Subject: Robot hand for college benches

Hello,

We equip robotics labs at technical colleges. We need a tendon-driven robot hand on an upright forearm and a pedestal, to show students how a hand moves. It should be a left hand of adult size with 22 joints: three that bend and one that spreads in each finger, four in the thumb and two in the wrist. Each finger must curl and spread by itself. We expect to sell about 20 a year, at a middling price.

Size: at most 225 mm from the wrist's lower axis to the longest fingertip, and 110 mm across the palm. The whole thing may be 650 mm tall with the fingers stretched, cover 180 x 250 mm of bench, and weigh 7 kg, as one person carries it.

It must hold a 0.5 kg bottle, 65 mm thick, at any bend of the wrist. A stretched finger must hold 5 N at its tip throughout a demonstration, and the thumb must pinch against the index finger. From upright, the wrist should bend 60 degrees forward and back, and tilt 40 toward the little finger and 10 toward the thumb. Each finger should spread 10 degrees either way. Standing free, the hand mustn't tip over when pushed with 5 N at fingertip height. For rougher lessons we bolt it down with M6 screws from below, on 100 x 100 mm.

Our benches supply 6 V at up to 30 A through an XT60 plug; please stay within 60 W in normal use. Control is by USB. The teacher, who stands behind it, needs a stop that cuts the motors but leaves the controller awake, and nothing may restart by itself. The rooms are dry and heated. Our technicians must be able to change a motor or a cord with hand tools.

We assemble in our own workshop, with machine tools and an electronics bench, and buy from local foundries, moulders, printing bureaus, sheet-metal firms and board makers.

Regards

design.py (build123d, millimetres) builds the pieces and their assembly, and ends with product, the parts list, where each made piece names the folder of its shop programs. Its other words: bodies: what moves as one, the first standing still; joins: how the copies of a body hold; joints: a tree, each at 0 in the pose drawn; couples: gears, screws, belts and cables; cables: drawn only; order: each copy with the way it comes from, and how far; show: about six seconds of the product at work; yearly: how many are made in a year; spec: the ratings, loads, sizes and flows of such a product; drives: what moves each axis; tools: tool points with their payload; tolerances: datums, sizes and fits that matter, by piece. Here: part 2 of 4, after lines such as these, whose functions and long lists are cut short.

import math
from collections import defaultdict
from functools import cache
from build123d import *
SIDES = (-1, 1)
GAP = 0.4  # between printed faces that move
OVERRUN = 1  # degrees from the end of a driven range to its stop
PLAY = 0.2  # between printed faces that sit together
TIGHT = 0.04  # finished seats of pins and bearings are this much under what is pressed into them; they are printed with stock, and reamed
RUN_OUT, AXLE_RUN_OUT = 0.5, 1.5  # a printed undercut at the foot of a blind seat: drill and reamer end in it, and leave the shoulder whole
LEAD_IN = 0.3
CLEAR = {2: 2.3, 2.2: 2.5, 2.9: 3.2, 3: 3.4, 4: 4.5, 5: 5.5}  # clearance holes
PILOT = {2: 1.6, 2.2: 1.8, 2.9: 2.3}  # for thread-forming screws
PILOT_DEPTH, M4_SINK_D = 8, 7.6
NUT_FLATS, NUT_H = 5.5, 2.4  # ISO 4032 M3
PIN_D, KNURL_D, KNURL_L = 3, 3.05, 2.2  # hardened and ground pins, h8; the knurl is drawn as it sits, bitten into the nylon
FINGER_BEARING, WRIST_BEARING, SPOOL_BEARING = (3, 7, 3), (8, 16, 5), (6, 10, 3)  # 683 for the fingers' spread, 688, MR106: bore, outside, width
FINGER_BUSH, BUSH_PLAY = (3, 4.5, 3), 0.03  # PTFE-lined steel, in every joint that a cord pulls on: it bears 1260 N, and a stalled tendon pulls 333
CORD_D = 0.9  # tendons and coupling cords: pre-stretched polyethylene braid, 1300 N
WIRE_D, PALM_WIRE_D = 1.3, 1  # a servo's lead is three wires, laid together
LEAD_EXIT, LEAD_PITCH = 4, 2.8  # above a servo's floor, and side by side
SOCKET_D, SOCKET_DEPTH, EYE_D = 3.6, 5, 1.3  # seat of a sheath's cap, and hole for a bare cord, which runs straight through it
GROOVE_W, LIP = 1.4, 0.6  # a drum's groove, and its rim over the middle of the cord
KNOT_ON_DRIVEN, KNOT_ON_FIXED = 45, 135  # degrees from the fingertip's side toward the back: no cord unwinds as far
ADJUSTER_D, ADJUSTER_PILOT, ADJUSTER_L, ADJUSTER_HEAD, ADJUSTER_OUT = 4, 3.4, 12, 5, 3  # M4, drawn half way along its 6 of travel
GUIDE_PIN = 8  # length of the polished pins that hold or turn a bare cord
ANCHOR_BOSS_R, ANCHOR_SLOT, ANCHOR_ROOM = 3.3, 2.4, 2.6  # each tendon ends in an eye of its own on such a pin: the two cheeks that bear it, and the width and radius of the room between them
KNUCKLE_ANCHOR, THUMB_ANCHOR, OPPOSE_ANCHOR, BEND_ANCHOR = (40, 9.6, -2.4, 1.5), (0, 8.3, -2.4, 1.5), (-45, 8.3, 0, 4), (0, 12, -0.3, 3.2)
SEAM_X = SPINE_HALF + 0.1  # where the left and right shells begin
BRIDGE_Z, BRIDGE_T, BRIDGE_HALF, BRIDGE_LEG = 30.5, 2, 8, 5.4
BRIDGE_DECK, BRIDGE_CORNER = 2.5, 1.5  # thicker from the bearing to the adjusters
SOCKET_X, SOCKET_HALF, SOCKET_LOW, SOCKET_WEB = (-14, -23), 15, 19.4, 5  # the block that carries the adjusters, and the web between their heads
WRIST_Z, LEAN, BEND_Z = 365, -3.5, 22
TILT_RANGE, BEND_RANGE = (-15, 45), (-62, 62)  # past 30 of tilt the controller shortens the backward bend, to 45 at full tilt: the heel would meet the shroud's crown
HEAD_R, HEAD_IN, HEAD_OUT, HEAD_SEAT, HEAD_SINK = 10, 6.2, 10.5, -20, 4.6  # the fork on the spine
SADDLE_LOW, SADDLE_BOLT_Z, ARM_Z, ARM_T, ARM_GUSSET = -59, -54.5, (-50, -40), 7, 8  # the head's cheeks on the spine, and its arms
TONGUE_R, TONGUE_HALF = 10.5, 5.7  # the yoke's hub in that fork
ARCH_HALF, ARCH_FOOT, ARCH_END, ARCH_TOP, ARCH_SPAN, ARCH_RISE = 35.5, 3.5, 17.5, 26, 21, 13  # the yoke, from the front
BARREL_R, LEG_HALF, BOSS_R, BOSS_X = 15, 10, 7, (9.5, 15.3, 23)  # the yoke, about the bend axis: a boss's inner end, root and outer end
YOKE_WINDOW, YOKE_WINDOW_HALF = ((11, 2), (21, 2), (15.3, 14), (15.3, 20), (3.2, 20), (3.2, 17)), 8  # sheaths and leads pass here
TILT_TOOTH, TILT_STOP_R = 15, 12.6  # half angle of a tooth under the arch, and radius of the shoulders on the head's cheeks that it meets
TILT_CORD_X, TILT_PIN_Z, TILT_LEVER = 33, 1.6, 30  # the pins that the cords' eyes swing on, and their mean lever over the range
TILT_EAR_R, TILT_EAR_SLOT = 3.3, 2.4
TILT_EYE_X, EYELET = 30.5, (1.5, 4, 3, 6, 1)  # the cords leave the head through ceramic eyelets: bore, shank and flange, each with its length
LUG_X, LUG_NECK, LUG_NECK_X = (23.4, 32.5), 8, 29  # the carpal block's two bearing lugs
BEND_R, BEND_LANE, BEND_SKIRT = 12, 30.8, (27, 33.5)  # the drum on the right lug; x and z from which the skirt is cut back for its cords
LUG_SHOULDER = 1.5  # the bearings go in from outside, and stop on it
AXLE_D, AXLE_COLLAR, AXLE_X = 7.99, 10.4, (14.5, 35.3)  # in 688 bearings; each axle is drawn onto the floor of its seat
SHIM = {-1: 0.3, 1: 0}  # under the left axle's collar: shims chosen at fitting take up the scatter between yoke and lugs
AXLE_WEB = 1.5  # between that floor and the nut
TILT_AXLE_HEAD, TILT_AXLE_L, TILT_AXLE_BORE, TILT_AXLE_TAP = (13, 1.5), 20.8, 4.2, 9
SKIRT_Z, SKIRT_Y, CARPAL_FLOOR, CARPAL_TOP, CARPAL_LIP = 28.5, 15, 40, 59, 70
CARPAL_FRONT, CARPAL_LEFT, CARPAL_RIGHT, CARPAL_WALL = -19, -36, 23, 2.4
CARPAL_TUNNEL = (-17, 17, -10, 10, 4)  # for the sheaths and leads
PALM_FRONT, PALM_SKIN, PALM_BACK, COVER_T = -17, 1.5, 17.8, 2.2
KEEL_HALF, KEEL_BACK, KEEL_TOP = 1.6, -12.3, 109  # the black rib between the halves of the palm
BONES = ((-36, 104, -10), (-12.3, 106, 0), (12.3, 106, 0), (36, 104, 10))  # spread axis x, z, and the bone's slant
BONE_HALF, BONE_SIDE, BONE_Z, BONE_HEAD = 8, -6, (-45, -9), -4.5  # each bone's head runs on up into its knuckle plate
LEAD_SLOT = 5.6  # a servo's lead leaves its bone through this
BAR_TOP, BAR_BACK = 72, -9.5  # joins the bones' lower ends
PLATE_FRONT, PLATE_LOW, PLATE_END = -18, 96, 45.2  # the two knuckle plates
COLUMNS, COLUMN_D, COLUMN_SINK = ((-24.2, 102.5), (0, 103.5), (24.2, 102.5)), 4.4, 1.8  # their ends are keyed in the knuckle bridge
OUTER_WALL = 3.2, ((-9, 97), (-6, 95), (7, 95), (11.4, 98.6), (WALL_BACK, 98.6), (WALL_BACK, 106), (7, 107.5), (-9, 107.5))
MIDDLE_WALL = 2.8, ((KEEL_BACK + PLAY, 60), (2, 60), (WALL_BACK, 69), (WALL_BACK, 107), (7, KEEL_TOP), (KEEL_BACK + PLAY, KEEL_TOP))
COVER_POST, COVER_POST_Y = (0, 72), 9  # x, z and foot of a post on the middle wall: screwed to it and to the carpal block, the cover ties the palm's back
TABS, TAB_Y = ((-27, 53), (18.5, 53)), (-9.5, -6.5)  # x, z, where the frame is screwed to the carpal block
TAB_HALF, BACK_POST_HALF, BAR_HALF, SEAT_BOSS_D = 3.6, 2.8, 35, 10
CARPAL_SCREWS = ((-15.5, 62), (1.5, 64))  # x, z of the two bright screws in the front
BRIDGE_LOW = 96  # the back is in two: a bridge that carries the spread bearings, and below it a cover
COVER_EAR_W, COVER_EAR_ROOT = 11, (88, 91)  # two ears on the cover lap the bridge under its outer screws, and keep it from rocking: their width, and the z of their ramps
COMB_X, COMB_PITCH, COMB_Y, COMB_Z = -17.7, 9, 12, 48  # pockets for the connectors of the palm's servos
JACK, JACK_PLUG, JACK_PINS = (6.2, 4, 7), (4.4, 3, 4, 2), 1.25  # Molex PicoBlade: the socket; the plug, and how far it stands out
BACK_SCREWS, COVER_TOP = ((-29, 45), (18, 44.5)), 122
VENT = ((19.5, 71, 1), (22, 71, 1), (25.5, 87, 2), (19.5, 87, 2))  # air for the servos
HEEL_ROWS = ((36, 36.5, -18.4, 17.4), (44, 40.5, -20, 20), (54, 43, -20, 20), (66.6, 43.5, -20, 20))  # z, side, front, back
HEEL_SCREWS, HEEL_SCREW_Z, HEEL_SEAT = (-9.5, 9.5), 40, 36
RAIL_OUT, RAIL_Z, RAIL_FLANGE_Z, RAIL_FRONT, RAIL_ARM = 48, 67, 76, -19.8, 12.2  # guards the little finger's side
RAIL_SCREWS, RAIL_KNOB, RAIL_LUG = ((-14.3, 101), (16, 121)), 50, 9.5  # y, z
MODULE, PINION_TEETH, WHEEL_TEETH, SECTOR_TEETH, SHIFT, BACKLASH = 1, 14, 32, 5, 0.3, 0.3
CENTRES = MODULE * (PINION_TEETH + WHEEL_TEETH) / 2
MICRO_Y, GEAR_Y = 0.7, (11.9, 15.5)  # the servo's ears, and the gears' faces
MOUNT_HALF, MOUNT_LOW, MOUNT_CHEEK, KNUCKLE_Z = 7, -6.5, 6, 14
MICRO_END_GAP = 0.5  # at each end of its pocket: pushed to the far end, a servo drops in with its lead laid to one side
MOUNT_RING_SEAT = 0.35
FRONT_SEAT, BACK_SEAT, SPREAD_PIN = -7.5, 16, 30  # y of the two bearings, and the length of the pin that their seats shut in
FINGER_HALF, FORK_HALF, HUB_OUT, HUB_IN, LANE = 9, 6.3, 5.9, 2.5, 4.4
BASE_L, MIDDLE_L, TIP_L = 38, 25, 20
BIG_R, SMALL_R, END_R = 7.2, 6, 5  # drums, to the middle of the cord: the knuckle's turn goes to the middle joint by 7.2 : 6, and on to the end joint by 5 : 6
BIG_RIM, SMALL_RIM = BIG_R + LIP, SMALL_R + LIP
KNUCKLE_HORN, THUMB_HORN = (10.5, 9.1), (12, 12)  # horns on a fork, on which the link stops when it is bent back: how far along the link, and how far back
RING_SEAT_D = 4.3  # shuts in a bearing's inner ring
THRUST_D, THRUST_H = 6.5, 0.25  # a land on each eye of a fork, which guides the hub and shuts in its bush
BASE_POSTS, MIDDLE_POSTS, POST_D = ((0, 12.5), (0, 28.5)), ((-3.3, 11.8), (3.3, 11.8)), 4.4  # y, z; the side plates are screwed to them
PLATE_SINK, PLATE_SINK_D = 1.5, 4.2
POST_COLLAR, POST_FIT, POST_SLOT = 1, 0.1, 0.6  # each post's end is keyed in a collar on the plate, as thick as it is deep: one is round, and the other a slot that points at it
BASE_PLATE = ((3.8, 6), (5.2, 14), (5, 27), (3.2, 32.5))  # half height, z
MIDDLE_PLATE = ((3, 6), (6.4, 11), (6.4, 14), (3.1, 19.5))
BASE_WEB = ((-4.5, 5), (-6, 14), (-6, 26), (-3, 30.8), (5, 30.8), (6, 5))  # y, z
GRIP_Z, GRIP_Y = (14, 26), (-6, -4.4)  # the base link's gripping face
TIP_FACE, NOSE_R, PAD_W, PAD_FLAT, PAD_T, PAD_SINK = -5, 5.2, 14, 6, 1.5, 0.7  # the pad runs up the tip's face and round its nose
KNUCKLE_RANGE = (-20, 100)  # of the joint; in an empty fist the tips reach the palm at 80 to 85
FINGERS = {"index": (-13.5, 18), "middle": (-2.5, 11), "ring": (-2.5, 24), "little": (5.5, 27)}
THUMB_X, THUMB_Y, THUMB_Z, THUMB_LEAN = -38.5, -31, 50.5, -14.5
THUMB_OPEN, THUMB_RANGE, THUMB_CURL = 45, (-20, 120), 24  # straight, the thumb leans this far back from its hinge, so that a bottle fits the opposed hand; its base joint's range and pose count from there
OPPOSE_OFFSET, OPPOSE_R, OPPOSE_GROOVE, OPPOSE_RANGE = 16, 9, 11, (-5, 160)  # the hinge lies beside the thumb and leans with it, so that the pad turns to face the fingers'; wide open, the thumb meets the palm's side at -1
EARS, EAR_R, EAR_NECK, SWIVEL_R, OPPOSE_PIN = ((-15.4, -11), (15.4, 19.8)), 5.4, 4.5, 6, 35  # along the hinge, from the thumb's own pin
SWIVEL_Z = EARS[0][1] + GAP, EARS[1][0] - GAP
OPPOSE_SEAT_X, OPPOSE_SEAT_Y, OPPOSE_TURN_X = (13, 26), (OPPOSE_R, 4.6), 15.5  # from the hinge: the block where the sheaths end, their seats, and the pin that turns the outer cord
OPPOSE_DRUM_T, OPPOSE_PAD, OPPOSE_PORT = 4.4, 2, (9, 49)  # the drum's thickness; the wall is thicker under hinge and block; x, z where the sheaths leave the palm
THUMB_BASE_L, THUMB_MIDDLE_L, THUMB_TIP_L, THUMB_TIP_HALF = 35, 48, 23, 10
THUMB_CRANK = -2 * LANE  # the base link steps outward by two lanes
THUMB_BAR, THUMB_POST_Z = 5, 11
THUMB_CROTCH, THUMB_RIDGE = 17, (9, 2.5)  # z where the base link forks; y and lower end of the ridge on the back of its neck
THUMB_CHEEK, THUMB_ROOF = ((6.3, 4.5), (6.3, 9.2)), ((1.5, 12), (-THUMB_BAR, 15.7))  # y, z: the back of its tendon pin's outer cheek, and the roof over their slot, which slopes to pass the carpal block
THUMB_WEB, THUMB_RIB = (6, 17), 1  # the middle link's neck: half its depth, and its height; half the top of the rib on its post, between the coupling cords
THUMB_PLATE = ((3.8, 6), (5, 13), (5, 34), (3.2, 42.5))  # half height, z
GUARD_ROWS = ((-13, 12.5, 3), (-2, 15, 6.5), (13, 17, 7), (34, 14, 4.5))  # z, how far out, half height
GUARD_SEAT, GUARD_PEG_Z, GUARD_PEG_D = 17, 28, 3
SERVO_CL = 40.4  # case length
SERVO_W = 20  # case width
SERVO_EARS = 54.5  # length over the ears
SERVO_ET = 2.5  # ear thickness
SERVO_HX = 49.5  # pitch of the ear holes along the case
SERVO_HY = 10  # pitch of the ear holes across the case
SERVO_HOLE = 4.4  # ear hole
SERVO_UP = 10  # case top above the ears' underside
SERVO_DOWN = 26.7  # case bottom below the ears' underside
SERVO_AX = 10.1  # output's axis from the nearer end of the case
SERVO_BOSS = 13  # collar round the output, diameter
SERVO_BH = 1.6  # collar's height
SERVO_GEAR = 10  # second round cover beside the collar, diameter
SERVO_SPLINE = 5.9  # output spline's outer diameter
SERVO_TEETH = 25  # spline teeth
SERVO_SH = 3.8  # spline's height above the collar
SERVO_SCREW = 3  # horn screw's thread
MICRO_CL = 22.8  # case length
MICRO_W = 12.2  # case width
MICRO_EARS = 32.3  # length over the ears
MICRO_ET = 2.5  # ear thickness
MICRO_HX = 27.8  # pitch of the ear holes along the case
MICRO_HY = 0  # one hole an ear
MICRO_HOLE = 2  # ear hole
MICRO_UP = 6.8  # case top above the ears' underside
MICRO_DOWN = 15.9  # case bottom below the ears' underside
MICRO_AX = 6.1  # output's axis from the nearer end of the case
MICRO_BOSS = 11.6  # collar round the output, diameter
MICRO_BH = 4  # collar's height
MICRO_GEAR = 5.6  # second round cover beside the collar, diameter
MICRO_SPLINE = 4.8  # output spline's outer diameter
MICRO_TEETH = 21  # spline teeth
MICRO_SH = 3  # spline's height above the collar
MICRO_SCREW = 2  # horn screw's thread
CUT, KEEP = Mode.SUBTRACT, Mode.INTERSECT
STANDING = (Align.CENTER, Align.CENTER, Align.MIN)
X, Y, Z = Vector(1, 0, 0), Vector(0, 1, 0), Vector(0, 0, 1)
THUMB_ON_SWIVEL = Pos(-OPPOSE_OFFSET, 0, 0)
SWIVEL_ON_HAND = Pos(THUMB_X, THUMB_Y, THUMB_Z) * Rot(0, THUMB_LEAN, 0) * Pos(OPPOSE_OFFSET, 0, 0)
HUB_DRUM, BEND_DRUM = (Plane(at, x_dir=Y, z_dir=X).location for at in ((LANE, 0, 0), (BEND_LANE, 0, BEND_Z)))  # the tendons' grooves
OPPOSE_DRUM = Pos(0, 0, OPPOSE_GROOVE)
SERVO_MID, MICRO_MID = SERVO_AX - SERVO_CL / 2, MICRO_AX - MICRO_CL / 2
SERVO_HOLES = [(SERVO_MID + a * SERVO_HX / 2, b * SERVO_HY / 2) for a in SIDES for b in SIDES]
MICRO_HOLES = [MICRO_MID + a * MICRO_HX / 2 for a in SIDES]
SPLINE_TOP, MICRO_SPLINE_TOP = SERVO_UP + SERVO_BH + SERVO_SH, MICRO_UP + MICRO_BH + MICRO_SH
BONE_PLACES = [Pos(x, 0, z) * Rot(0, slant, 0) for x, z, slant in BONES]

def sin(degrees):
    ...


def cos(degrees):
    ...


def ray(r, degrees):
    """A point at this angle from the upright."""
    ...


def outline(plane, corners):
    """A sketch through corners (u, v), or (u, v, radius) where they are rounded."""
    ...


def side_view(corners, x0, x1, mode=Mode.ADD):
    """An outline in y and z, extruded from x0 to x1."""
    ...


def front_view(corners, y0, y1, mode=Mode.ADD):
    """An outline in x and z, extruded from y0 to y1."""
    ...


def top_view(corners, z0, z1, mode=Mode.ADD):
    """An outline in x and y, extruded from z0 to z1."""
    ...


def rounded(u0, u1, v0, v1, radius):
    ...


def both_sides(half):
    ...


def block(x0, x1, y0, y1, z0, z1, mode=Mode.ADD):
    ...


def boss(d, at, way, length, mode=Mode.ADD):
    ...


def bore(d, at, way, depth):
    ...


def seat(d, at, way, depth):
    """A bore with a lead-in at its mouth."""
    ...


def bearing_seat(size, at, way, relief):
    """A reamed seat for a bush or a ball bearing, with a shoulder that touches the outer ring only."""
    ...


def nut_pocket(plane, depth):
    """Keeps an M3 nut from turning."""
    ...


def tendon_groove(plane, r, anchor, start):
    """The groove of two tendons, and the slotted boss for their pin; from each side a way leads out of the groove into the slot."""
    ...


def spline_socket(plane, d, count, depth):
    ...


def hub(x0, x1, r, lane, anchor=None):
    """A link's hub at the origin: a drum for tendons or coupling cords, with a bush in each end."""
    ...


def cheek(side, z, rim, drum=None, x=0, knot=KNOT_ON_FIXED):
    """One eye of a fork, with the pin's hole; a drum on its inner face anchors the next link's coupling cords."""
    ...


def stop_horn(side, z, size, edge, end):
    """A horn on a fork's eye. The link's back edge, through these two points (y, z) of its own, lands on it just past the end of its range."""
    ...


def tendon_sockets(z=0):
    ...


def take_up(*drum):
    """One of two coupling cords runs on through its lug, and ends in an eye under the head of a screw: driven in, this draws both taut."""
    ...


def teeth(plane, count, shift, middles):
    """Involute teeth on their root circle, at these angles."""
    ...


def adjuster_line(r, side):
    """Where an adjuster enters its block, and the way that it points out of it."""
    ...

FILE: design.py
def make_spool_bracket(r):
    far, near = SERVO_HOLES[0][0], SERVO_HOLES[-1][0]
    top, half, leg = BRIDGE_Z + BRIDGE_T, BRIDGE_HALF, BRIDGE_LEG / 2
    with BuildPart() as bracket:
        top_view(rounded(SOCKET_X[1], near + leg, -half, half, BRIDGE_CORNER), BRIDGE_Z, top)
        top_view([(SOCKET_X[1], -half), (half, -half, 4), (half, half, 4), (SOCKET_X[1], half)], top, top + BRIDGE_DECK)
        for x in (far, near):
            top_view(rounded(x - leg, x + leg, -half, half, BRIDGE_CORNER), SERVO_ET, top)
        side_view(both_sides([(SOCKET_HALF, SOCKET_LOW, 2), (SOCKET_HALF, BRIDGE_Z - 0.5), (half, top + BRIDGE_DECK)]), *SOCKET_X)
        block(far, SOCKET_X[1], -SOCKET_WEB / 2, SOCKET_WEB / 2, SOCKET_LOW - 4, top)  # narrow, so that a spanner swings beside it
        bearing_seat(SPOOL_BEARING, (0, 0, BRIDGE_Z), Z, 2)
        for s in SIDES:
            mouth, out = adjuster_line(r, s)
            bore(ADJUSTER_HEAD + 1.5, mouth, out, 2)
            boss(ADJUSTER_HEAD + 1.5, mouth, -out, 2)
            seat(ADJUSTER_PILOT, mouth, -out, SOCKET_X[0] - SOCKET_X[1] + 1)
        for x, y in SERVO_HOLES:
            bore(CLEAR[3], (x, y, SERVO_ET), Z, top)
    return bracket.part


# ---------------------------------------------------------------- wrist

def make_wrist_head():
    under, low, high = -TONGUE_R - 0.5, *ARM_Z
    with BuildPart() as head:
        boss(2 * HEAD_R, (0, -HEAD_OUT, 0), Y, 2 * HEAD_OUT)
        for s, end in zip(SIDES, TILT_RANGE):  # the tilt's stops
            face = end + s * (OVERRUN + TILT_TOOTH)
            front_view([(0, 0), ray(TILT_STOP_R, face), ray(TILT_STOP_R, face + s * 12), ray(HEAD_R - 0.3, face + s * 45)], -HEAD_OUT, HEAD_OUT)
        block(-HEAD_R, HEAD_R, -HEAD_OUT, HEAD_OUT, SADDLE_LOW, 0)
        front_view(both_sides([(TILT_CORD_X + 3.5, low, 1.5), (TILT_CORD_X + 3.5, high, 1.5), (TILT_CORD_X - 6, high), (HEAD_R, high + ARM_GUSSET)]), -ARM_T / 2, ARM_T / 2)
        block(-SEAM_X, SEAM_X, -HEAD_OUT, HEAD_OUT, SADDLE_LOW, HEAD_SEAT, CUT)  # astride the spine
        bore(CLEAR[3], (-HEAD_R, 0, SADDLE_BOLT_Z), X, 2 * HEAD_R)  # ties the cheeks, which the sheaths would spread
        nut_pocket(Plane((-HEAD_R, 0, SADDLE_BOLT_Z), x_dir=Y, z_dir=X), NUT_H)
        block(-TILT_STOP_R, TILT_STOP_R, -HEAD_IN, HEAD_IN, under, TILT_STOP_R, CUT)
        for s in SIDES:
            boss(AXLE_COLLAR, (0, s * HEAD_IN, 0), Y * -s, GAP)
            seat(AXLE_D, (0, s * HEAD_OUT, 0), Y * -s, HEAD_OUT)
            seat(SOCKET_D, (s * TILT_EYE_X, 0, low), Z, SOCKET_DEPTH)
            seat(EYELET[1] + 0.1, (s * TILT_EYE_X, 0, high), -Z, EYELET[2] + PLAY)
            bore(EYE_D, (s * TILT_EYE_X, 0, high), -Z, high - low)
        bore(CLEAR[4], (0, 0, under), -Z, under - HEAD_SEAT)
        bore(M4_SINK_D, (0, 0, under), -Z, HEAD_SINK)
    return head.part


def make_wrist_yoke():
    with BuildPart() as yoke:
        boss(2 * BARREL_R, (-ARCH_HALF, 0, BEND_Z), X, 2 * ARCH_HALF)
        block(-ARCH_HALF, ARCH_HALF, -LEG_HALF, LEG_HALF, ARCH_FOOT, BEND_Z)
        with BuildSketch(Plane.XZ):
            with BuildLine():
                ThreePointArc((-ARCH_HALF, ARCH_END), (0, ARCH_TOP), (ARCH_HALF, ARCH_END))
                ThreePointArc((-ARCH_SPAN, ARCH_FOOT), (0, ARCH_RISE), (ARCH_SPAN, ARCH_FOOT))
                for s in SIDES:
                    Polyline((s * ARCH_SPAN, ARCH_FOOT), (s * ARCH_HALF, ARCH_FOOT), (s * ARCH_HALF, ARCH_END))
            make_face()
        extrude(amount=BARREL_R + 1, both=True, mode=KEEP)
        inner, root, outer = BOSS_X
        side_view(both_sides([(YOKE_WINDOW_HALF, ARCH_END), (YOKE_WINDOW_HALF + 3, ARCH_TOP + 1)]), -root, root, CUT)
        for s in SIDES:
            front_view([(s * x, z) for x, z in YOKE_WINDOW], -YOKE_WINDOW_HALF, YOKE_WINDOW_HALF, CUT)
            bore(2 * (BEND_R + LIP + 0.5), (s * outer, 0, BEND_Z), X * s, ARCH_HALF)
            block(s * outer, s * ARCH_HALF, -BARREL_R, BARREL_R, ARCH_END, ARCH_TOP, CUT)
            boss(2 * BOSS_R, (s * inner, 0, BEND_Z), X * s, outer - inner)
            floor = AXLE_X[0] + SHIM[s]
            seat(AXLE_D, (s * outer, 0, BEND_Z), X * -s, outer - floor)
            bore(AXLE_D + GAP, (s * floor, 0, BEND_Z), X * s, AXLE_RUN_OUT)
            bore(CLEAR[3], (s * floor, 0, BEND_Z), X * -s, floor - inner)
            nut = Plane((s * (floor - AXLE_WEB), 0, BEND_Z), x_dir=Z, z_dir=X * -s)
            nut_pocket(nut, NUT_H + PLAY)
            with Locations(nut):  # the nut drops in from above
                Box(BOSS_R, NUT_FLATS + GAP, NUT_H + PLAY, align=(Align.MIN, Align.CENTER, Align.MIN), mode=CUT)

            pin, ear = Vector(s * TILT_CORD_X, -GUIDE_PIN / 2, TILT_PIN_Z), TILT_EAR_R
            boss(2 * ear, pin, Y, GUIDE_PIN)
            front_view([(pin.X - s * 2 * ear, ARCH_FOOT), (pin.X - s * ear * cos(45), pin.Z - ear * sin(45)), (pin.X, ARCH_FOOT)], pin.Y, -pin.Y)
            block(pin.X - 2 * ear, pin.X + 2 * ear, -TILT_EAR_SLOT / 2, TILT_EAR_SLOT / 2, pin.Z - ear, pin.Z + ear, CUT)
            seat(PIN_D - TIGHT, pin, Y, GUIDE_PIN)

            mouth = Vector(BEND_LANE, s * BEND_R, ARCH_FOOT)  # the bend cords rise straight to their drum
            boss(SOCKET_D + 3, mouth, Z, SOCKET_DEPTH + 2)
            seat(SOCKET_D, mouth, Z, SOCKET_DEPTH)
            bore(EYE_D, mouth, Z, SOCKET_DEPTH + 2)
            bore(3 * CORD_D, mouth + Z * (SOCKET_DEPTH + 2), Z, BEND_Z)
            front_view(both_sides([ray(TONGUE_R, TILT_TOOTH), ray(ARCH_RISE + 1, TILT_TOOTH)]), s * (HEAD_IN + PLAY), s * LEG_HALF)
        boss(2 * TONGUE_R, (0, -TONGUE_HALF, 0), Y, 2 * TONGUE_HALF)
        front_view(both_sides([(7.5, 7), (4.5, ARCH_RISE + 1)]), -TONGUE_HALF, TONGUE_HALF)
        for s in SIDES:
            bearing_seat(WRIST_BEARING, (0, s * TONGUE_HALF, 0), Y * -s, 1)
    return yoke.part


def make_tilt_axle():
    with BuildPart() as axle:
        boss(TILT_AXLE_HEAD[0], (0, 0, 0), Z, TILT_AXLE_HEAD[1])
        boss(AXLE_D, (0, 0, 0), -Z, TILT_AXLE_L)
        chamfer(axle.edges().group_by(Axis.Z)[0] + axle.edges().group_by(Axis.Z)[-1], LEAD_IN)
        bore(5, (0, 0, -TILT_AXLE_L), Z, TILT_AXLE_TAP)  # M5
        bore(TILT_AXLE_BORE, (0, 0, -TILT_AXLE_L), Z, TILT_AXLE_L + TILT_AXLE_HEAD[1])
    return axle.part


BEND_BEARING_X = LUG_X[0] + LUG_SHOULDER + WRIST_BEARING[2]  # their outer faces
AXLE_SHANK = BEND_BEARING_X - AXLE_X[0]
AXLE_SPACER = AXLE_X[1] - AXLE_X[0] - AXLE_SHANK


def make_bend_axle():
    with BuildPart() as axle:
        boss(AXLE_COLLAR, (0, 0, 0), Z, AXLE_SPACER)
        boss(AXLE_D, (0, 0, 0), -Z, AXLE_SHANK)
        chamfer(axle.edges().group_by(Axis.Z)[0] + axle.edges().group_by(Axis.Z)[-1], LEAD_IN)
        bore(CLEAR[3], (0, 0, -AXLE_SHANK), Z, AXLE_SHANK + AXLE_SPACER)
    return axle.part


# ---------------------------------------------------------------- palm

OPPOSE_TURN_Y, OPPOSE_BLOCK_Z = OPPOSE_SEAT_Y[1] - (PIN_D + CORD_D) / 2, (OPPOSE_GROOVE - GUIDE_PIN / 2, EARS[1][0] + OPPOSE_PAD)
JACK_PLACES = [Pos(COMB_X + k * COMB_PITCH, PALM_BACK - PLAY - JACK[1] / 2, COMB_Z) for k in range(len(FINGERS))]


def thumb_hinge():
    """The ears that the thumb's swivel turns in, and the block that takes its sheaths; about the hinge."""
    wall, (x0, x1) = CARPAL_FRONT - THUMB_Y, OPPOSE_SEAT_X
    low, high = OPPOSE_BLOCK_Z
    with BuildPart() as ears:
        front_view([(-EAR_NECK, EARS[0][0]), (EAR_NECK, EARS[0][0]), (x1 - 5, 0), (x1, low), (x1, high), (EAR_NECK, EARS[1][1]), (-EAR_NECK, EARS[1][1])], wall - OPPOSE_PAD, PALM_FRONT - PLAY - THUMB_Y)
        for (z0, z1), face, way in zip(EARS, (EARS[0][1], EARS[1][0]), (-Z, Z)):
            boss(2 * EAR_R, (0, 0, z0), Z, z1 - z0)
            block(-EAR_NECK, EAR_NECK, 0, wall, z0, z1)
            boss(THRUST_D, (0, 0, face), -way, THRUST_H)
            seat(PIN_D - TIGHT, Vector(0, 0, face) + way * (z1 - z0), -way, z1 - z0 + THRUST_H)
        top_view([(EAR_NECK, 2), (x0, OPPOSE_SEAT_Y[1]), (x0, wall), (EAR_NECK, wall)], EARS[1][0], high)  # takes the cords' pull from the upper ear to the sheaths
        top_view([(x0, wall), (x0, OPPOSE_TURN_Y - 2.7, 2.4), (x0 + 5, OPPOSE_TURN_Y - 2.7), (x1, OPPOSE_SEAT_Y[1] - 3.2, 0.5), (x1, wall)], low, high)
        block(x0, OPPOSE_TURN_X + PIN_D, -wall, OPPOSE_SEAT_Y[1] + 1, OPPOSE_GROOVE - GROOVE_W / 2, OPPOSE_GROOVE + GROOVE_W / 2, CUT)
        seat(PIN_D - TIGHT, (OPPOSE_TURN_X, OPPOSE_TURN_Y, high), -Z, high - low)
    return ears.part


def make_carpal_block():
    back, inside, ears = PALM_BACK, CARPAL_FRONT + CARPAL_WALL, thumb_hinge()
    with BuildPart() as carpal:
        side_view([(-SKIRT_Y, SKIRT_Z), (SKIRT_Y, SKIRT_Z), (back, 37), (back, CARPAL_TOP), (PALM_FRONT - PLAY, CARPAL_TOP), (PALM_FRONT - PLAY, CARPAL_LIP),
                   (CARPAL_FRONT, CARPAL_LIP), (CARPAL_FRONT, 42, 20)], CARPAL_LEFT, CARPAL_RIGHT)
        top_view([(CARPAL_LEFT, CARPAL_FRONT, 2.5), (CARPAL_RIGHT, CARPAL_FRONT), (CARPAL_RIGHT, back), (CARPAL_LEFT, back, 2.5)], SKIRT_Z, CARPAL_LIP, KEEP)
        block(CARPAL_RIGHT, LUG_X[1], -SKIRT_Y, SKIRT_Y, SKIRT_Z, CARPAL_FLOOR)
        bore(2 * (BARREL_R + 0.5), (CARPAL_LEFT, 0, BEND_Z), X, 80)
        block(CARPAL_LEFT + CARPAL_WALL, CARPAL_RIGHT, inside, back, CARPAL_FLOOR, CARPAL_TOP, CUT)
        top_view(rounded(*CARPAL_TUNNEL), BEND_Z, CARPAL_FLOOR, CUT)
        block(BEND_SKIRT[0], LUG_X[1], -SKIRT_Y, SKIRT_Y, SKIRT_Z, BEND_SKIRT[1], CUT)
        bore(2 * (BARREL_R + 1), (LUG_NECK_X, 0, BEND_Z), X, LUG_X[1] - LUG_NECK_X)  # room to tie the bend cords
        for s in SIDES:
            boss(2 * (BEND_R + LIP), (s * LUG_X[0], 0, BEND_Z), X * s, LUG_X[1] - LUG_X[0])
            block(s * LUG_X[0], s * LUG_NECK_X, -LUG_NECK, LUG_NECK, BEND_Z, CARPAL_FLOOR)
            seat(WRIST_BEARING[1] + GAP, (s * LUG_X[1], 0, BEND_Z), X * -s, LUG_X[1] - BEND_BEARING_X)
            bearing_seat(WRIST_BEARING, (s * BEND_BEARING_X, 0, BEND_Z), X * -s, LUG_SHOULDER)
        tendon_groove(Plane(BEND_DRUM), BEND_R, BEND_ANCHOR, LUG_X[0] - BEND_LANE)
        for y in HEEL_SCREWS:
            boss(5.6, (LUG_X[1], y, HEEL_SCREW_Z), -X, 9)
            bore(PILOT[2.2], (LUG_X[1], y, HEEL_SCREW_Z), -X, 7.5)
        for x, z in TABS:
            boss(7, (x, inside, z), Y, TAB_Y[0] - inside)
            bore(PILOT[2.9], (x, TAB_Y[0], z), -Y, 7.8)
        for x, z in BACK_SCREWS:
            front_view([(x + u, *rest) for u, *rest in both_sides([(BACK_POST_HALF, CARPAL_FLOOR), (BACK_POST_HALF, z + BACK_POST_HALF, 2)])], 10, back)
            bore(PILOT[2], (x, back, z), -Y, 7.8)
        side_view([(CARPAL_FRONT, CARPAL_LIP), (CARPAL_FRONT + 0.6, KEEL_TOP - 2), (KEEL_BACK, KEEL_TOP), (KEEL_BACK, CARPAL_LIP)], -KEEL_HALF, KEEL_HALF)
        with Locations(SWIVEL_ON_HAND):
            add(ears)
        for y in OPPOSE_SEAT_Y:
            mouth = Plane(SWIVEL_ON_HAND * Plane((OPPOSE_SEAT_X[1], y, OPPOSE_GROOVE), z_dir=-X).location)
            seat(SOCKET_D, mouth.origin, mouth.z_dir, SOCKET_DEPTH)
            bore(EYE_D, mouth.origin, mouth.z_dir, OPPOSE_SEAT_X[1] - (OPPOSE_SEAT_X[0] - 4 if y == OPPOSE_R else OPPOSE_TURN_X + 2))
        for x, z in CARPAL_SCREWS:
            boss(5.5, (x, PALM_FRONT, z), -Y, 1)
            bore(CLEAR[2.9], (x, PALM_FRONT, z), -Y, PALM_FRONT - CARPAL_FRONT)
            bore(6, (x, CARPAL_FRONT, z), -Y, OPPOSE_PAD)
        width, depth, length = JACK[0] + 2 * PLAY, JACK[1] + 2 * PLAY, JACK[2] + JACK_PLUG[3]
        block(COMB_X - COMB_PITCH / 2, COMB_X + (len(FINGERS) - 0.5) * COMB_PITCH, COMB_Y, back, CARPAL_FLOOR, CARPAL_TOP - PLAY)
        for x in (place.position.X for place in JACK_PLACES):  # a mated pair lies between two lips, which hold it against its leads
            block(x - width / 2, x + width / 2, back - depth, back, COMB_Z, COMB_Z + length + PLAY, CUT)
            block(x - 1.5 * JACK_PINS, x + 1.5 * JACK_PINS, back - depth + 1, back, CARPAL_FLOOR, CARPAL_TOP, CUT)
            block(x - width / 2, x + width / 2, COMB_Y, back, CARPAL_FLOOR, COMB_Z - 1.5, CUT)
        front_view(rounded(OPPOSE_PORT[0] - 1, OPPOSE_PORT[0] + 5.5, OPPOSE_PORT[1] - 5, OPPOSE_PORT[1] + 5, 3), CARPAL_FRONT, inside, CUT)
    return carpal.part


def palm_bone():
    """A ray of the palm, below its spread axis: a crowned channel with two posts for the micro servo."""
    low, high = BONE_Z
    window = MICRO_CL / 2 + MICRO_END_GAP
    middle, inner = MICRO_MID - CENTRES, MICRO_W / 2 + 0.25
    lead_y = MICRO_Y + LEAD_EXIT - MICRO_DOWN
    with BuildPart() as bone:
        top_view([(-BONE_HALF, BONE_SIDE), (-BONE_HALF, PALM_FRONT, 3), (BONE_HALF, PALM_FRONT, 3), (BONE_HALF, BONE_SIDE)], low, high)
        top_view([(-BONE_HALF, FRONT_SEAT), (-BONE_HALF, PALM_FRONT, 3), (BONE_HALF, PALM_FRONT, 3), (BONE_HALF, FRONT_SEAT)], high, BONE_HEAD)
        block(-inner, inner, PALM_FRONT + PALM_SKIN, 0, middle - window, middle + window, CUT)
        block(-inner + 0.5, inner - 0.5, BONE_SIDE, MICRO_Y, low, middle - window)
        block(-inner + 0.5, inner - 1.5, BONE_SIDE, MICRO_Y, middle + window, middle + window + 4.3)
        block(-2.5, BONE_HALF, lead_y - 2, lead_y + 2, middle + window, middle + window + LEAD_SLOT, CUT)  # the lead's way
        block(inner - 1.5, BONE_HALF, lead_y, BONE_SIDE, middle + window - 1, middle + window + 3.5, CUT)  # and its way in
        for x in MICRO_HOLES:
            bore(PILOT[2], (0, MICRO_Y, x - CENTRES), -Y, 7)
    return bone.part


def make_palm_frame():
    bone = palm_bone()
    with BuildPart() as frame:
        with Locations(*BONE_PLACES):
            add(bone)
        front_view(both_sides([(BAR_HALF, CARPAL_TOP), (BAR_HALF + 2, BAR_TOP)]), PALM_FRONT, PALM_FRONT + PALM_SKIN)
        front_view(both_sides([(BAR_HALF, CARPAL_TOP), (BAR_HALF, CARPAL_TOP + 3), (BAR_HALF - 12, CARPAL_TOP + 5)]), PALM_FRONT, BAR_BACK)
        block(-50, 50, PALM_FRONT, PALM_BACK, 50, CARPAL_TOP, CUT)
        block(-5, 5, PALM_FRONT, BAR_BACK, CARPAL_TOP, BAR_TOP)
        for s, end in zip(SIDES, (PLATE_END - 2, PLATE_END)):
            plate = [(s * 2, PLATE_LOW + 3), (s * 18, PLATE_LOW + 1.5), (s * (end - 1.5), PLATE_LOW - 2, 2), (s * end, PLATE_LOW + 2), (s * end, KEEL_TOP - 3.5, 1.5), (s * 18, KEEL_TOP), (s * 2, KEEL_TOP)]
            front_view(plate, PLATE_FRONT, FRONT_SEAT)
        block(-3, 3, KEEL_BACK, FRONT_SEAT, PLATE_LOW + 3, KEEL_TOP)
        block(-KEEL_HALF - PLAY, KEEL_HALF + PLAY, PLATE_FRONT, KEEL_BACK + PLAY, CARPAL_LIP - PLAY, KEEL_TOP, CUT)
        for x, z, _ in BONES:
            boss(SEAT_BOSS_D, (x, FRONT_SEAT, z), -Y, 4.5)
            bearing_seat(FINGER_BEARING, (x, FRONT_SEAT, z), -Y, 0.8)
        for x, z in COLUMNS:
            boss(COLUMN_D, (x, FRONT_SEAT, z), Y, PALM_BACK - FRONT_SEAT)
            chamfer(frame.edges(Select.LAST).group_by(Axis.Y)[-1], LEAD_IN)
            thick, wall = OUTER_WALL if x else MIDDLE_WALL
            side_view(wall, x - thick / 2, x + thick / 2)
        boss(2 * BACK_POST_HALF, (COVER_POST[0], COVER_POST_Y, COVER_POST[1]), Y, PALM_BACK - COVER_POST_Y)
        for x, z in (*COLUMNS, COVER_POST):
            bore(PILOT[2], (x, PALM_BACK, z), -Y, 7.5)
        for x, z in CARPAL_SCREWS:
            bore(PILOT[2.9], (x, PALM_FRONT, z), Y, PILOT_DEPTH + 0.5)
        for x, z in TABS:
            front_view([(x + u, *rest) for u, *rest in both_sides([(TAB_HALF, CARPAL_TOP + 4), (TAB_HALF, z - TAB_HALF, 3)])], *TAB_Y)
            bore(CLEAR[2.9], (x, TAB_Y[0], z), Y, 3)
        bore(PILOT[2.9], (PLATE_END, *RAIL_SCREWS[0]), -X, 7.5)
    return frame.part


def palm_back(z0, z1):
    """The plate behind the palm, between these heights."""
    edge = [(CARPAL_LEFT + 1, CARPAL_FLOOR - 1, 4), (CARPAL_RIGHT, CARPAL_FLOOR - 1), (CARPAL_RIGHT, RAIL_Z), (PLATE_END, RAIL_Z), (PLATE_END, COVER_TOP + 3, 2), (38, COVER_TOP + 3, 2), (36, COVER_TOP - 1),
            (4, COVER_TOP + 1, 2), (0, KEEL_TOP + 2, 1), (-4, COVER_TOP + 1, 2), (-44, COVER_TOP - 2, 6), (-42.5, BRIDGE_LOW), (-36.5, CARPAL_TOP)]
    front_view(edge, PALM_BACK, PALM_BACK + COVER_T)
    block(-RAIL_OUT, RAIL_OUT, PALM_BACK, PALM_BACK + COVER_T, z0, z1, KEEP)


def make_knuckle_bridge():
    outer = PALM_BACK + COVER_T
    with BuildPart() as bridge:
        palm_back(BRIDGE_LOW, 2 * BRIDGE_LOW)
        for x, z, _ in BONES:
            boss(SEAT_BOSS_D + GAP, (x, BACK_SEAT, z), Y, outer + 0.8 - BACK_SEAT)
            bearing_seat(FINGER_BEARING, (x, BACK_SEAT, z), Y, 0.8)
        for x, z in COLUMNS:
            slot = 0.8 if x else 0  # the middle column centres the bridge, the outer ones clock it
            for width, mode in ((COLUMN_D + 2.2, Mode.ADD), (COLUMN_D + PLAY, CUT)):
                with BuildSketch(Plane((x, PALM_BACK, z), x_dir=X, z_dir=-Y)):
                    if slot:
                        SlotOverall(width + slot, width)
                    else:
                        Circle(width / 2)
                extrude(amount=COLUMN_SINK, mode=mode)
            bore(CLEAR[2], (x, PALM_BACK, z), Y, COVER_T)
        y, z = RAIL_SCREWS[1]
        block(PLATE_END - RAIL_LUG, PLATE_END, y - 3.3, PALM_BACK, z - 3.3, z + 3.3)
        bore(PILOT[2.9], (PLATE_END, y, z), -X, RAIL_LUG)
    return bridge.part

def make_palm_back_cover():
    outer = PALM_BACK + COVER_T
    with BuildPart() as cover:
        palm_back(0, BRIDGE_LOW - GAP)
        for s in SIDES:
            front_view([(s * x, z, r) for x, z, r in VENT], PALM_BACK, PALM_BACK + COVER_T, CUT)
        front_view([(-36.5, CARPAL_TOP + GAP), (-38.5, BAR_TOP), (-37, BAR_TOP), (-35, CARPAL_TOP + GAP)], 6, PALM_BACK)
        for x, z in COLUMNS[::2]:
            side_view([(outer, COVER_EAR_ROOT[0]), (outer + COVER_T, COVER_EAR_ROOT[1]), (outer + COVER_T, z), (outer, z)], x - COVER_EAR_W / 2, x + COVER_EAR_W / 2)
            boss(COVER_EAR_W, (x, outer, z), Y, COVER_T)
            bore(CLEAR[2], (x, outer, z), Y, COVER_T)
        for x, z in (*BACK_SCREWS, COVER_POST):
            bore(CLEAR[2], (x, PALM_BACK, z), Y, COVER_T)
    return cover.part


def make_palm_heel():
    with BuildPart() as heel:
        for wall, mode in ((0, Mode.ADD), (2, CUT)):
            loft([outline(Plane.XY.offset(z), [(0, front + wall), (x - wall, front + wall, 7 - wall), (x - wall, back - wall, 7 - wall), (0, back - wall)]) for z, x, front, back in HEEL_ROWS], mode=mode)
        split(bisect_by=Plane.YZ.offset(CARPAL_RIGHT + PLAY))
        for y in HEEL_SCREWS:
            boss(6, (LUG_X[1], y, HEEL_SCREW_Z), X, 4.5)
            bore(CLEAR[2.2], (LUG_X[1], y, HEEL_SCREW_Z), X, 9)
            bore(4.6, (HEEL_SEAT, y, HEEL_SCREW_Z), X, 9)
    return heel.part


def make_palm_rail():
    back = PALM_BACK + COVER_T
    with BuildPart() as rail:
        side_view([(RAIL_FRONT, RAIL_Z), (back, RAIL_Z), (back, COVER_TOP + 3, 3), (RAIL_ARM, COVER_TOP + 3, 3), (RAIL_ARM, PLATE_LOW - 2, 4), (-8, PLATE_LOW - 2, 4),
                   (-8, KEEL_TOP - 2, 2), (RAIL_FRONT, KEEL_TOP - 2, 2)], PLATE_END, RAIL_OUT)
        front_view([(CARPAL_RIGHT + PLAY, RAIL_Z), (PLATE_END, RAIL_Z), (PLATE_END, KEEL_TOP - 5), (PLATE_END - 2.2, KEEL_TOP - 5), (PLATE_END - 2.2, RAIL_FLANGE_Z, 2),
                    (28, RAIL_FLANGE_Z, 3), (CARPAL_RIGHT + PLAY, CARPAL_LIP)], RAIL_FRONT, PLATE_FRONT - PLAY)
        boss(6, (RAIL_OUT, *RAIL_SCREWS[1]), X, RAIL_KNOB - RAIL_OUT)
        for y, z in RAIL_SCREWS:
            bore(CLEAR[2.9], (PLATE_END, y, z), X, 6)
    return rail.part


# ---------------------------------------------------------------- fingers

# The drums that have a take-up screw: side, height, radius, and whether it is the fixed drum of its coupling
MOUNT_DRUM, TIP_DRUM, THUMB_DRUM, THUMB_TIP_DRUM = (-1, KNUCKLE_Z, BIG_R, True), (1, 0, SMALL_R, False), (1, 0, BIG_R, False), (-1, 0, SMALL_R, False)


def make_knuckle_mount():
    top, wheel = KNUCKLE_Z - BIG_RIM - GAP, MODULE * WHEEL_TEETH / 2
    fan = (SECTOR_TEETH / 2) * 360 / WHEEL_TEETH
    with BuildPart() as mount:
        extrude(teeth(Plane.XZ.offset(-GEAR_Y[1]), WHEEL_TEETH, -SHIFT, [-90 + (k - SECTOR_TEETH // 2) * 360 / WHEEL_TEETH for k in range(SECTOR_TEETH)]), GEAR_Y[1] - GEAR_Y[0], dir=-Y)
        front_view(both_sides([(4.5, 0), (wheel * sin(fan) * 0.92, -wheel * cos(fan) * 0.92), ((wheel + 4) * sin(fan), -(wheel + 4) * cos(fan))]), *GEAR_Y, KEEP)
        boss(10, (0, MOUNT_HALF, 0), Y, GEAR_Y[1] - MOUNT_HALF)
        front_view(both_sides([(FINGER_HALF, top), (FINGER_HALF, -1.5), (5.5, MOUNT_LOW)]), -MOUNT_HALF, MOUNT_HALF)
        for s in SIDES:
            block(s * FORK_HALF, s * FINGER_HALF, -MOUNT_CHEEK, MOUNT_CHEEK, top, KNUCKLE_Z)
            cheek(s, KNUCKLE_Z, BIG_RIM, BIG_R if s < 0 else None)
            stop_horn(s, KNUCKLE_Z, KNUCKLE_HORN, BASE_PLATE[:2], KNUCKLE_RANGE[0])
        block(LANE - SOCKET_D / 2 - LEAD_IN, FINGER_HALF, -MOUNT_HALF, MOUNT_HALF, MOUNT_LOW, -1.9, CUT)  # the sheaths curve away below their seats
        tendon_sockets(KNUCKLE_Z)
        take_up(*MOUNT_DRUM)
        boss(RING_SEAT_D, (0, -MOUNT_HALF, 0), -Y, MOUNT_RING_SEAT)
        boss(RING_SEAT_D, (0, GEAR_Y[1], 0), Y, MOUNT_RING_SEAT)
        seat(PIN_D - TIGHT, (0, GEAR_Y[1] + MOUNT_RING_SEAT, 0), -Y, SPREAD_PIN)
    return mount.part


def make_spread_pinion():
    low, high = (y - MICRO_Y for y in GEAR_Y)
    with BuildPart() as pinion:
        extrude(teeth(Plane.XY.offset(low), PINION_TEETH, SHIFT, [(k + 0.5) * 360 / PINION_TEETH for k in range(PINION_TEETH)]), high - low, dir=Z)
        spline_socket(Plane.XY.offset(low), MICRO_SPLINE, MICRO_TEETH, MICRO_SPLINE_TOP - low)
        bore(CLEAR[2], (0, 0, low), Z, high - low)
    return pinion.part


def posts(spots):
    for y, z in spots:
        with Locations(Plane((0, y, z), z_dir=X)):
            Cylinder(POST_D / 2, 2 * (FORK_HALF - LEAD_IN))
        for s in SIDES:
            with Locations(Plane((s * (FORK_HALF - LEAD_IN), y, z), z_dir=X * s)):
                Cone(POST_D / 2, POST_D / 2 - LEAD_IN, LEAD_IN, align=STANDING)
    for y, z in spots:
        bore(PILOT[2], (-FORK_HALF, y, z), X, 2 * FORK_HALF)


def make_finger_base_core():
    with BuildPart() as core:
        side_view(BASE_WEB, -HUB_IN, HUB_IN)
        block(-FORK_HALF + PLAY, FORK_HALF - PLAY, *GRIP_Y, *GRIP_Z)
        posts(BASE_POSTS)
        hub(-HUB_IN, HUB_OUT, BIG_R, LANE, KNUCKLE_ANCHOR)
    return core.part


def make_finger_middle_core():
    y, z = MIDDLE_POSTS[1]
    with BuildPart() as core:
        side_view(both_sides([(3, 4.5), (y + 1.6, z - 1), (y, z + 1.5)]), -HUB_IN, HUB_IN)
        posts(MIDDLE_POSTS)
        hub(-HUB_OUT, HUB_IN, SMALL_R, -LANE)
    return core.part


def side_plate(shape, length, clears, spots, drum=None):
    """A link's right-hand plate; turned about z, it is the left-hand one."""
    line = math.degrees(math.atan2(spots[1][1] - spots[0][1], spots[1][0] - spots[0][0]))

    def at_posts(d, x, depth, mode):
        with BuildSketch(Plane.YZ.offset(x)) as pair:
            with Locations(spots[0]):
                SlotOverall(d + POST_SLOT, d, rotation=line)
            with Locations(spots[1]):
                Circle(d / 2)
        extrude(pair.sketch, depth, dir=-X, mode=mode)

    with BuildPart() as plate:
        side_view(both_sides(shape), FORK_HALF, FINGER_HALF)
        at_posts(POST_D + 2 * POST_COLLAR, FINGER_HALF, FINGER_HALF - FORK_HALF + POST_COLLAR, Mode.ADD)
        bore(2 * (clears + GAP), (0, 0, 0), X, FINGER_HALF)
        bore(2 * (SMALL_RIM + 2 * GAP), (0, 0, length), X, FORK_HALF)  # room for the next link's hub
        cheek(1, length, SMALL_RIM, drum)
        at_posts(POST_D + POST_FIT, FORK_HALF, POST_COLLAR, CUT)
        at_posts(CLEAR[2], FINGER_HALF, FINGER_HALF - FORK_HALF, CUT)
        at_posts(PLATE_SINK_D, FINGER_HALF, PLATE_SINK, CUT)
    return plate.part


def make_finger_base_plate():
    return side_plate(BASE_PLATE, BASE_L, BIG_RIM, BASE_POSTS)


def make_finger_drum_plate():
    return side_plate(BASE_PLATE, BASE_L, BIG_RIM, BASE_POSTS, END_R)


def make_finger_middle_plate():
    return side_plate(MIDDLE_PLATE, MIDDLE_L, SMALL_RIM, MIDDLE_POSTS)


def pad_section(length, depth):
    """The pad's section on a tip of this length, from its seat outward."""
    r, y, z = NOSE_R - PAD_SINK, TIP_FACE + NOSE_R, length - NOSE_R
    with BuildSketch(Plane.YZ) as section:
        with Locations((y, z)):
            Circle(r + depth)
            Circle(r, mode=CUT)
            Rectangle(2 * NOSE_R, 2 * NOSE_R, align=(Align.MAX, Align.MIN), mode=KEEP)
        with Locations((y - r, z)):
            Rectangle(depth, PAD_FLAT, align=(Align.MAX, Align.MAX))
    return section.sketch


def tip(half, length, corner, drum):
    with BuildPart() as end:
        side_view([(TIP_FACE, 5), (TIP_FACE, length, NOSE_R), (3.5, length, 3), (SMALL_RIM - 0.2, 9, 6), (SMALL_RIM - 0.2, 3)], -half, half)
        front_view(both_sides([(FINGER_HALF, 0), (half, 10), (half, length, corner)]), -SMALL_RIM, SMALL_RIM, KEEP)
        bore(2 * (SMALL_RIM + 2 * GAP), (-half, 0, 0), X, 2 * half)
        block(-3.2, 3.2, -4.5, 5, 3, 8)
        extrude(pad_section(length, PAD_T), PAD_W / 2 + 0.1, both=True, mode=CUT)
        hub(-HUB_OUT, HUB_OUT, SMALL_R, drum[0] * LANE)
        take_up(*drum)
    return end.part


def make_fingertip():
    return tip(FINGER_HALF, TIP_L, 1.5, TIP_DRUM)


def make_tip_pad():
    """A rubber strip, laid round the nose; the tip's end is at the origin."""
    with BuildPart() as pad:
        extrude(pad_section(0, PAD_T), PAD_W / 2, both=True)
    return pad.part


# ---------------------------------------------------------------- thumb

def thumb_horn():
    """The stop behind the straight thumb."""
    with BuildPart() as horn:
        stop_horn(-1, 0, THUMB_HORN, ((THUMB_BAR, 0), (THUMB_BAR, 1)), THUMB_RANGE[0])
    return horn.part


def thumb_fork():
    """The fork of the thumb's base joint, about its pin."""
    top, low, horn = -BIG_RIM - GAP, EARS[0][0] - GAP, thumb_horn()
    with BuildPart() as fork:
        block(-FINGER_HALF, OPPOSE_OFFSET - 1, -4.6, SWIVEL_R - 1, low, top)
        side_view(both_sides([(4.6, top), (7.4, top - 1.8), (5.9, low)]), LANE - 3, LANE + 3)  # round the sheaths' seats
        block(FINGER_HALF, OPPOSE_OFFSET - 1, -3.8, 3.8, top, 3)
        for s in SIDES:
            block(s * FORK_HALF, s * FINGER_HALF, -3.8, SWIVEL_R - 1, top, 0)
        cheek(-1, 0, BIG_RIM, SMALL_R, knot=KNOT_ON_FIXED + THUMB_OPEN)
        cheek(1, 0, BIG_RIM)
        with Locations(Rot(-THUMB_OPEN, 0, 0)):
            add(horn)
        tendon_sockets()
    return fork.part


def make_thumb_swivel():
    low, high = SWIVEL_Z
    fork = thumb_fork()
    with BuildPart() as swivel:
        with Locations(THUMB_ON_SWIVEL):
            add(fork)
        block(-SWIVEL_R, 20, -10, 10, -20, low, CUT)  # passes the lower ear
        boss(2 * SWIVEL_R, (0, 0, low), Z, high - low)
        boss(2 * (OPPOSE_R + LIP), (0, 0, OPPOSE_GROOVE - OPPOSE_DRUM_T / 2), Z, OPPOSE_DRUM_T)
        tendon_groove(Plane(OPPOSE_DRUM), OPPOSE_R, OPPOSE_ANCHOR, OPPOSE_ANCHOR[3] - GUIDE_PIN)
        with Locations(THUMB_ON_SWIVEL * Rot(0, 90, 0)):
            Cylinder(PIN_D / 2 - TIGHT / 2, 2 * FINGER_HALF + 3, mode=CUT)
        for z, way in zip(SWIVEL_Z, (Z, -Z)):
            bearing_seat(FINGER_BUSH, (0, 0, z), way, (high - low) / 2)
    return swivel.part


def make_thumb_base_link():
    """Its neck is a closed box round the tendons' slot: opposition bends and twists it sideways."""
    length, root = THUMB_BASE_L, BIG_RIM + GAP + PLAY
    left, right = THUMB_CRANK - FINGER_HALF, THUMB_CRANK + FINGER_HALF
    wall = FINGER_HALF - FORK_HALF
    (back, low), (half, foot), eave = THUMB_RIDGE, THUMB_CHEEK[0], THUMB_ROOF[0][1]
    slot_side, slot_top = LANE + THUMB_ANCHOR[2] - ANCHOR_SLOT / 2, THUMB_ANCHOR[1] + ANCHOR_ROOM
    face, ridge = [(-THUMB_BAR, root), (-half, foot)], [(BIG_R, low), (back, low), (back, THUMB_CROTCH, 3)]
    with BuildPart() as link:
        front_view([(slot_side, root), (slot_side, eave), (HUB_IN, eave), (HUB_IN, 14), (right, 24), (right, length), (-HUB_IN, length), (-HUB_IN, THUMB_CROTCH, 1.5),
                    (-8, THUMB_CROTCH, 2), (left + wall, 23), (left + wall, length), (left, length), (left, 21.5, 4), (-FINGER_HALF, root, 2)], -THUMB_BAR, THUMB_BAR)
        side_view([*ridge, (-THUMB_BAR, THUMB_CROTCH), *face], -HUB_IN, slot_side)
        side_view([*ridge, (THUMB_BAR, THUMB_CROTCH), (THUMB_BAR, root), (BIG_R, root, 2)], -HUB_OUT, -HUB_IN)  # the ridge reaches over the fork's drum
        side_view([*THUMB_CHEEK, *THUMB_ROOF, *face], LANE + GROOVE_W / 2, HUB_OUT)
        side_view(both_sides([(3.7, root), (1.1, THUMB_CROTCH + 1)]), -LANE - 1, -LANE + 1, CUT)  # the coupling cords cross here
        cheek(-1, length, BIG_RIM, SMALL_R, THUMB_CRANK)
        cheek(1, length, BIG_RIM, None, THUMB_CRANK)
        hub(-HUB_IN, HUB_OUT, BIG_R, LANE, THUMB_ANCHOR)
        side_view([*THUMB_ROOF, *[(y, slot_top) for y, _ in reversed(THUMB_ROOF)]], slot_side, HUB_OUT)
        bore(PIN_D + PLAY, (-HUB_IN, *ray(THUMB_ANCHOR[1], THUMB_ANCHOR[0])), -X, LANE - HUB_IN)  # the reamer runs out here
    return link.part


def make_thumb_middle_link():
    with BuildPart() as link:
        for s in SIDES:
            side_view(both_sides(THUMB_PLATE), s * FORK_HALF, s * FINGER_HALF)
            cheek(s, THUMB_MIDDLE_L, SMALL_RIM)
        bore(2 * (BIG_RIM + GAP), (-FINGER_HALF, 0, 0), X, 2 * FINGER_HALF)
        boss(POST_D + 0.4, (-FORK_HALF, 0, THUMB_POST_Z), X, 2 * FORK_HALF)
        side_view(both_sides([(POST_D / 2, THUMB_POST_Z), (THUMB_RIB, THUMB_WEB[1])]), -FORK_HALF, -HUB_IN)
        side_view(both_sides([(THUMB_WEB[0], 5), (*THUMB_WEB, 1.5)]), -HUB_IN, HUB_IN)
        side_view([(-4, BIG_RIM + 1), (5, BIG_RIM + 1), (5, 20, 2), (-3, 20, 2)], HUB_IN - 0.8, FORK_HALF)
        hub(-HUB_IN, HUB_OUT, BIG_R, LANE)
        take_up(*THUMB_DRUM)
        bore(PILOT[2.2], (-FINGER_HALF, 0, THUMB_POST_Z), X, 7)
        bore(GUARD_PEG_D + PLAY, (-FINGER_HALF, 0, GUARD_PEG_Z), X, FINGER_HALF - FORK_HALF)
    return link.part


def make_thumb_tip():
    return tip(THUMB_TIP_HALF, THUMB_TIP_L, 5, THUMB_TIP_DRUM)


def make_thumb_guard():
    face = -FINGER_HALF
    with BuildPart() as guard:
        loft([outline(Plane.XY.offset(z), [(face, -half), (face, half), (-out, half, 2.4), (-out, -half, 2.4)]) for z, out, half in GUARD_ROWS])
        block(face - GAP, face, -10, 10, -20, BIG_RIM + GAP, CUT)  # its tail passes the base link
        boss(GUARD_PEG_D, (face, 0, GUARD_PEG_Z), X, 2.2)
        boss(6, (face - 5, 0, THUMB_POST_Z), -X, GUARD_SEAT + face - 5)
        bore(6, (-GUARD_SEAT, 0, THUMB_POST_Z), -X, 2)
        bore(CLEAR[2.2], (face, 0, THUMB_POST_Z), -X, 10)
    return guard.part


# ---------------------------------------------------------------- bought parts

def make_servo_case():
    mid = SERVO_AX - SERVO_CL / 2
    with BuildPart() as case:
        with Locations((mid, 0, (SERVO_UP - SERVO_DOWN) / 2)):
            Box(SERVO_CL, SERVO_W, SERVO_UP + SERVO_DOWN)
        fillet(case.edges().filter_by(Axis.Z), SERVO_W * 0.05)
        for z in (SERVO_UP - 0.28 * (SERVO_UP + SERVO_DOWN) * 0.5, 0.25 * SERVO_UP - 0.75 * SERVO_DOWN):  # seams between lid, middle and floor
            with BuildSketch(Plane.XY.offset(z)):
                with Locations((mid, 0)):
                    Rectangle(SERVO_CL + 1, SERVO_W + 1)
                    Rectangle(SERVO_CL - 0.5, SERVO_W - 0.5, mode=CUT)
            extrude(amount=0.25, mode=CUT)
        with BuildSketch():
            with Locations((mid, 0)):
                RectangleRounded(SERVO_EARS, SERVO_W, SERVO_W * 0.08)
                with Locations(*[(x, y) for x in (-SERVO_HX / 2, SERVO_HX / 2) for y in (-SERVO_HY / 2, SERVO_HY / 2)]):
                    Circle(SERVO_HOLE / 2, mode=CUT)
        extrude(amount=SERVO_ET)
        with Locations((0, 0, SERVO_UP + SERVO_BH / 2)):
            Cylinder(SERVO_BOSS / 2, SERVO_BH)
        with Locations((-SERVO_BOSS / 2 - SERVO_GEAR * 0.15, 0, SERVO_UP + SERVO_BH / 2)):
            Cylinder(SERVO_GEAR / 2, SERVO_BH)
        with Locations((0, 0, SERVO_UP + SERVO_BH)):
            Hole(SERVO_SPLINE / 2 + 0.2, 2)
        with Locations((SERVO_AX, 0, LEAD_EXIT - SERVO_DOWN)):
            Box(3, 3 * WIRE_D, 2.5 * WIRE_D, mode=CUT)  # where the lead comes out
    return case.part


def make_servo_output():
    low, top = SERVO_UP + SERVO_BH - 2, SERVO_UP + SERVO_BH + SERVO_SH
    with BuildPart() as output:
        with Locations((0, 0, (low + top) / 2)):
            Cylinder(SERVO_SPLINE / 2, top - low)
        with Locations((0, 0, top - SERVO_SH / 2 + 0.2)):
            with PolarLocations(SERVO_SPLINE / 2, SERVO_TEETH):
                Box(0.1 * SERVO_SPLINE, 1.3 * SERVO_SPLINE / SERVO_TEETH, SERVO_SH - 0.4, mode=CUT)  # between the teeth
        with Locations((0, 0, top)):
            Hole(SERVO_SCREW / 2, SERVO_SH + 1)
    return output.part


def make_micro_case():
    mid = MICRO_AX - MICRO_CL / 2
    with BuildPart() as case:
        with Locations((mid, 0, (MICRO_UP - MICRO_DOWN) / 2)):
            Box(MICRO_CL, MICRO_W, MICRO_UP + MICRO_DOWN)
        fillet(case.edges().filter_by(Axis.Z), MICRO_W * 0.05)
        for z in (MICRO_UP - 0.28 * (MICRO_UP + MICRO_DOWN) * 0.5, 0.25 * MICRO_UP - 0.75 * MICRO_DOWN):  # seams between lid, middle and floor
            with BuildSketch(Plane.XY.offset(z)):
                with Locations((mid, 0)):
                    Rectangle(MICRO_CL + 1, MICRO_W + 1)
                    Rectangle(MICRO_CL - 0.5, MICRO_W - 0.5, mode=CUT)
            extrude(amount=0.25, mode=CUT)
        with BuildSketch():
            with Locations((mid, 0)):
                RectangleRounded(MICRO_EARS, MICRO_W, MICRO_W * 0.08)
                with Locations(*[(x, y) for x in (-MICRO_HX / 2, MICRO_HX / 2) for y in (-MICRO_HY / 2, MICRO_HY / 2)]):
                    Circle(MICRO_HOLE / 2, mode=CUT)
        extrude(amount=MICRO_ET)
        with Locations((0, 0, MICRO_UP + MICRO_BH / 2)):
            Cylinder(MICRO_BOSS / 2, MICRO_BH)
        with Locations((-MICRO_BOSS / 2 - MICRO_GEAR * 0.15, 0, MICRO_UP + MICRO_BH / 2)):
            Cylinder(MICRO_GEAR / 2, MICRO_BH)
        with Locations((0, 0, MICRO_UP + MICRO_BH)):
            Hole(MICRO_SPLINE / 2 + 0.2, 2)
        with Locations((MICRO_AX, 0, LEAD_EXIT - MICRO_DOWN)):
            Box(3, 3 * PALM_WIRE_D, 2.5 * PALM_WIRE_D, mode=CUT)  # where the lead comes out
    return case.part


def make_micro_output():
    low, top = MICRO_UP + MICRO_BH - 2, MICRO_UP + MICRO_BH + MICRO_SH
    with BuildPart() as output:
        with Locations((0, 0, (low + top) / 2)):
            Cylinder(MICRO_SPLINE / 2, top - low)
        with Locations((0, 0, top - MICRO_SH / 2 + 0.2)):
            with PolarLocations(MICRO_SPLINE / 2, MICRO_TEETH):
                Box(0.1 * MICRO_SPLINE, 1.3 * MICRO_SPLINE / MICRO_TEETH, MICRO_SH - 0.4, mode=CUT)  # between the teeth
        with Locations((0, 0, top)):
            Hole(MICRO_SCREW / 2, MICRO_SH + 1)
    return output.part
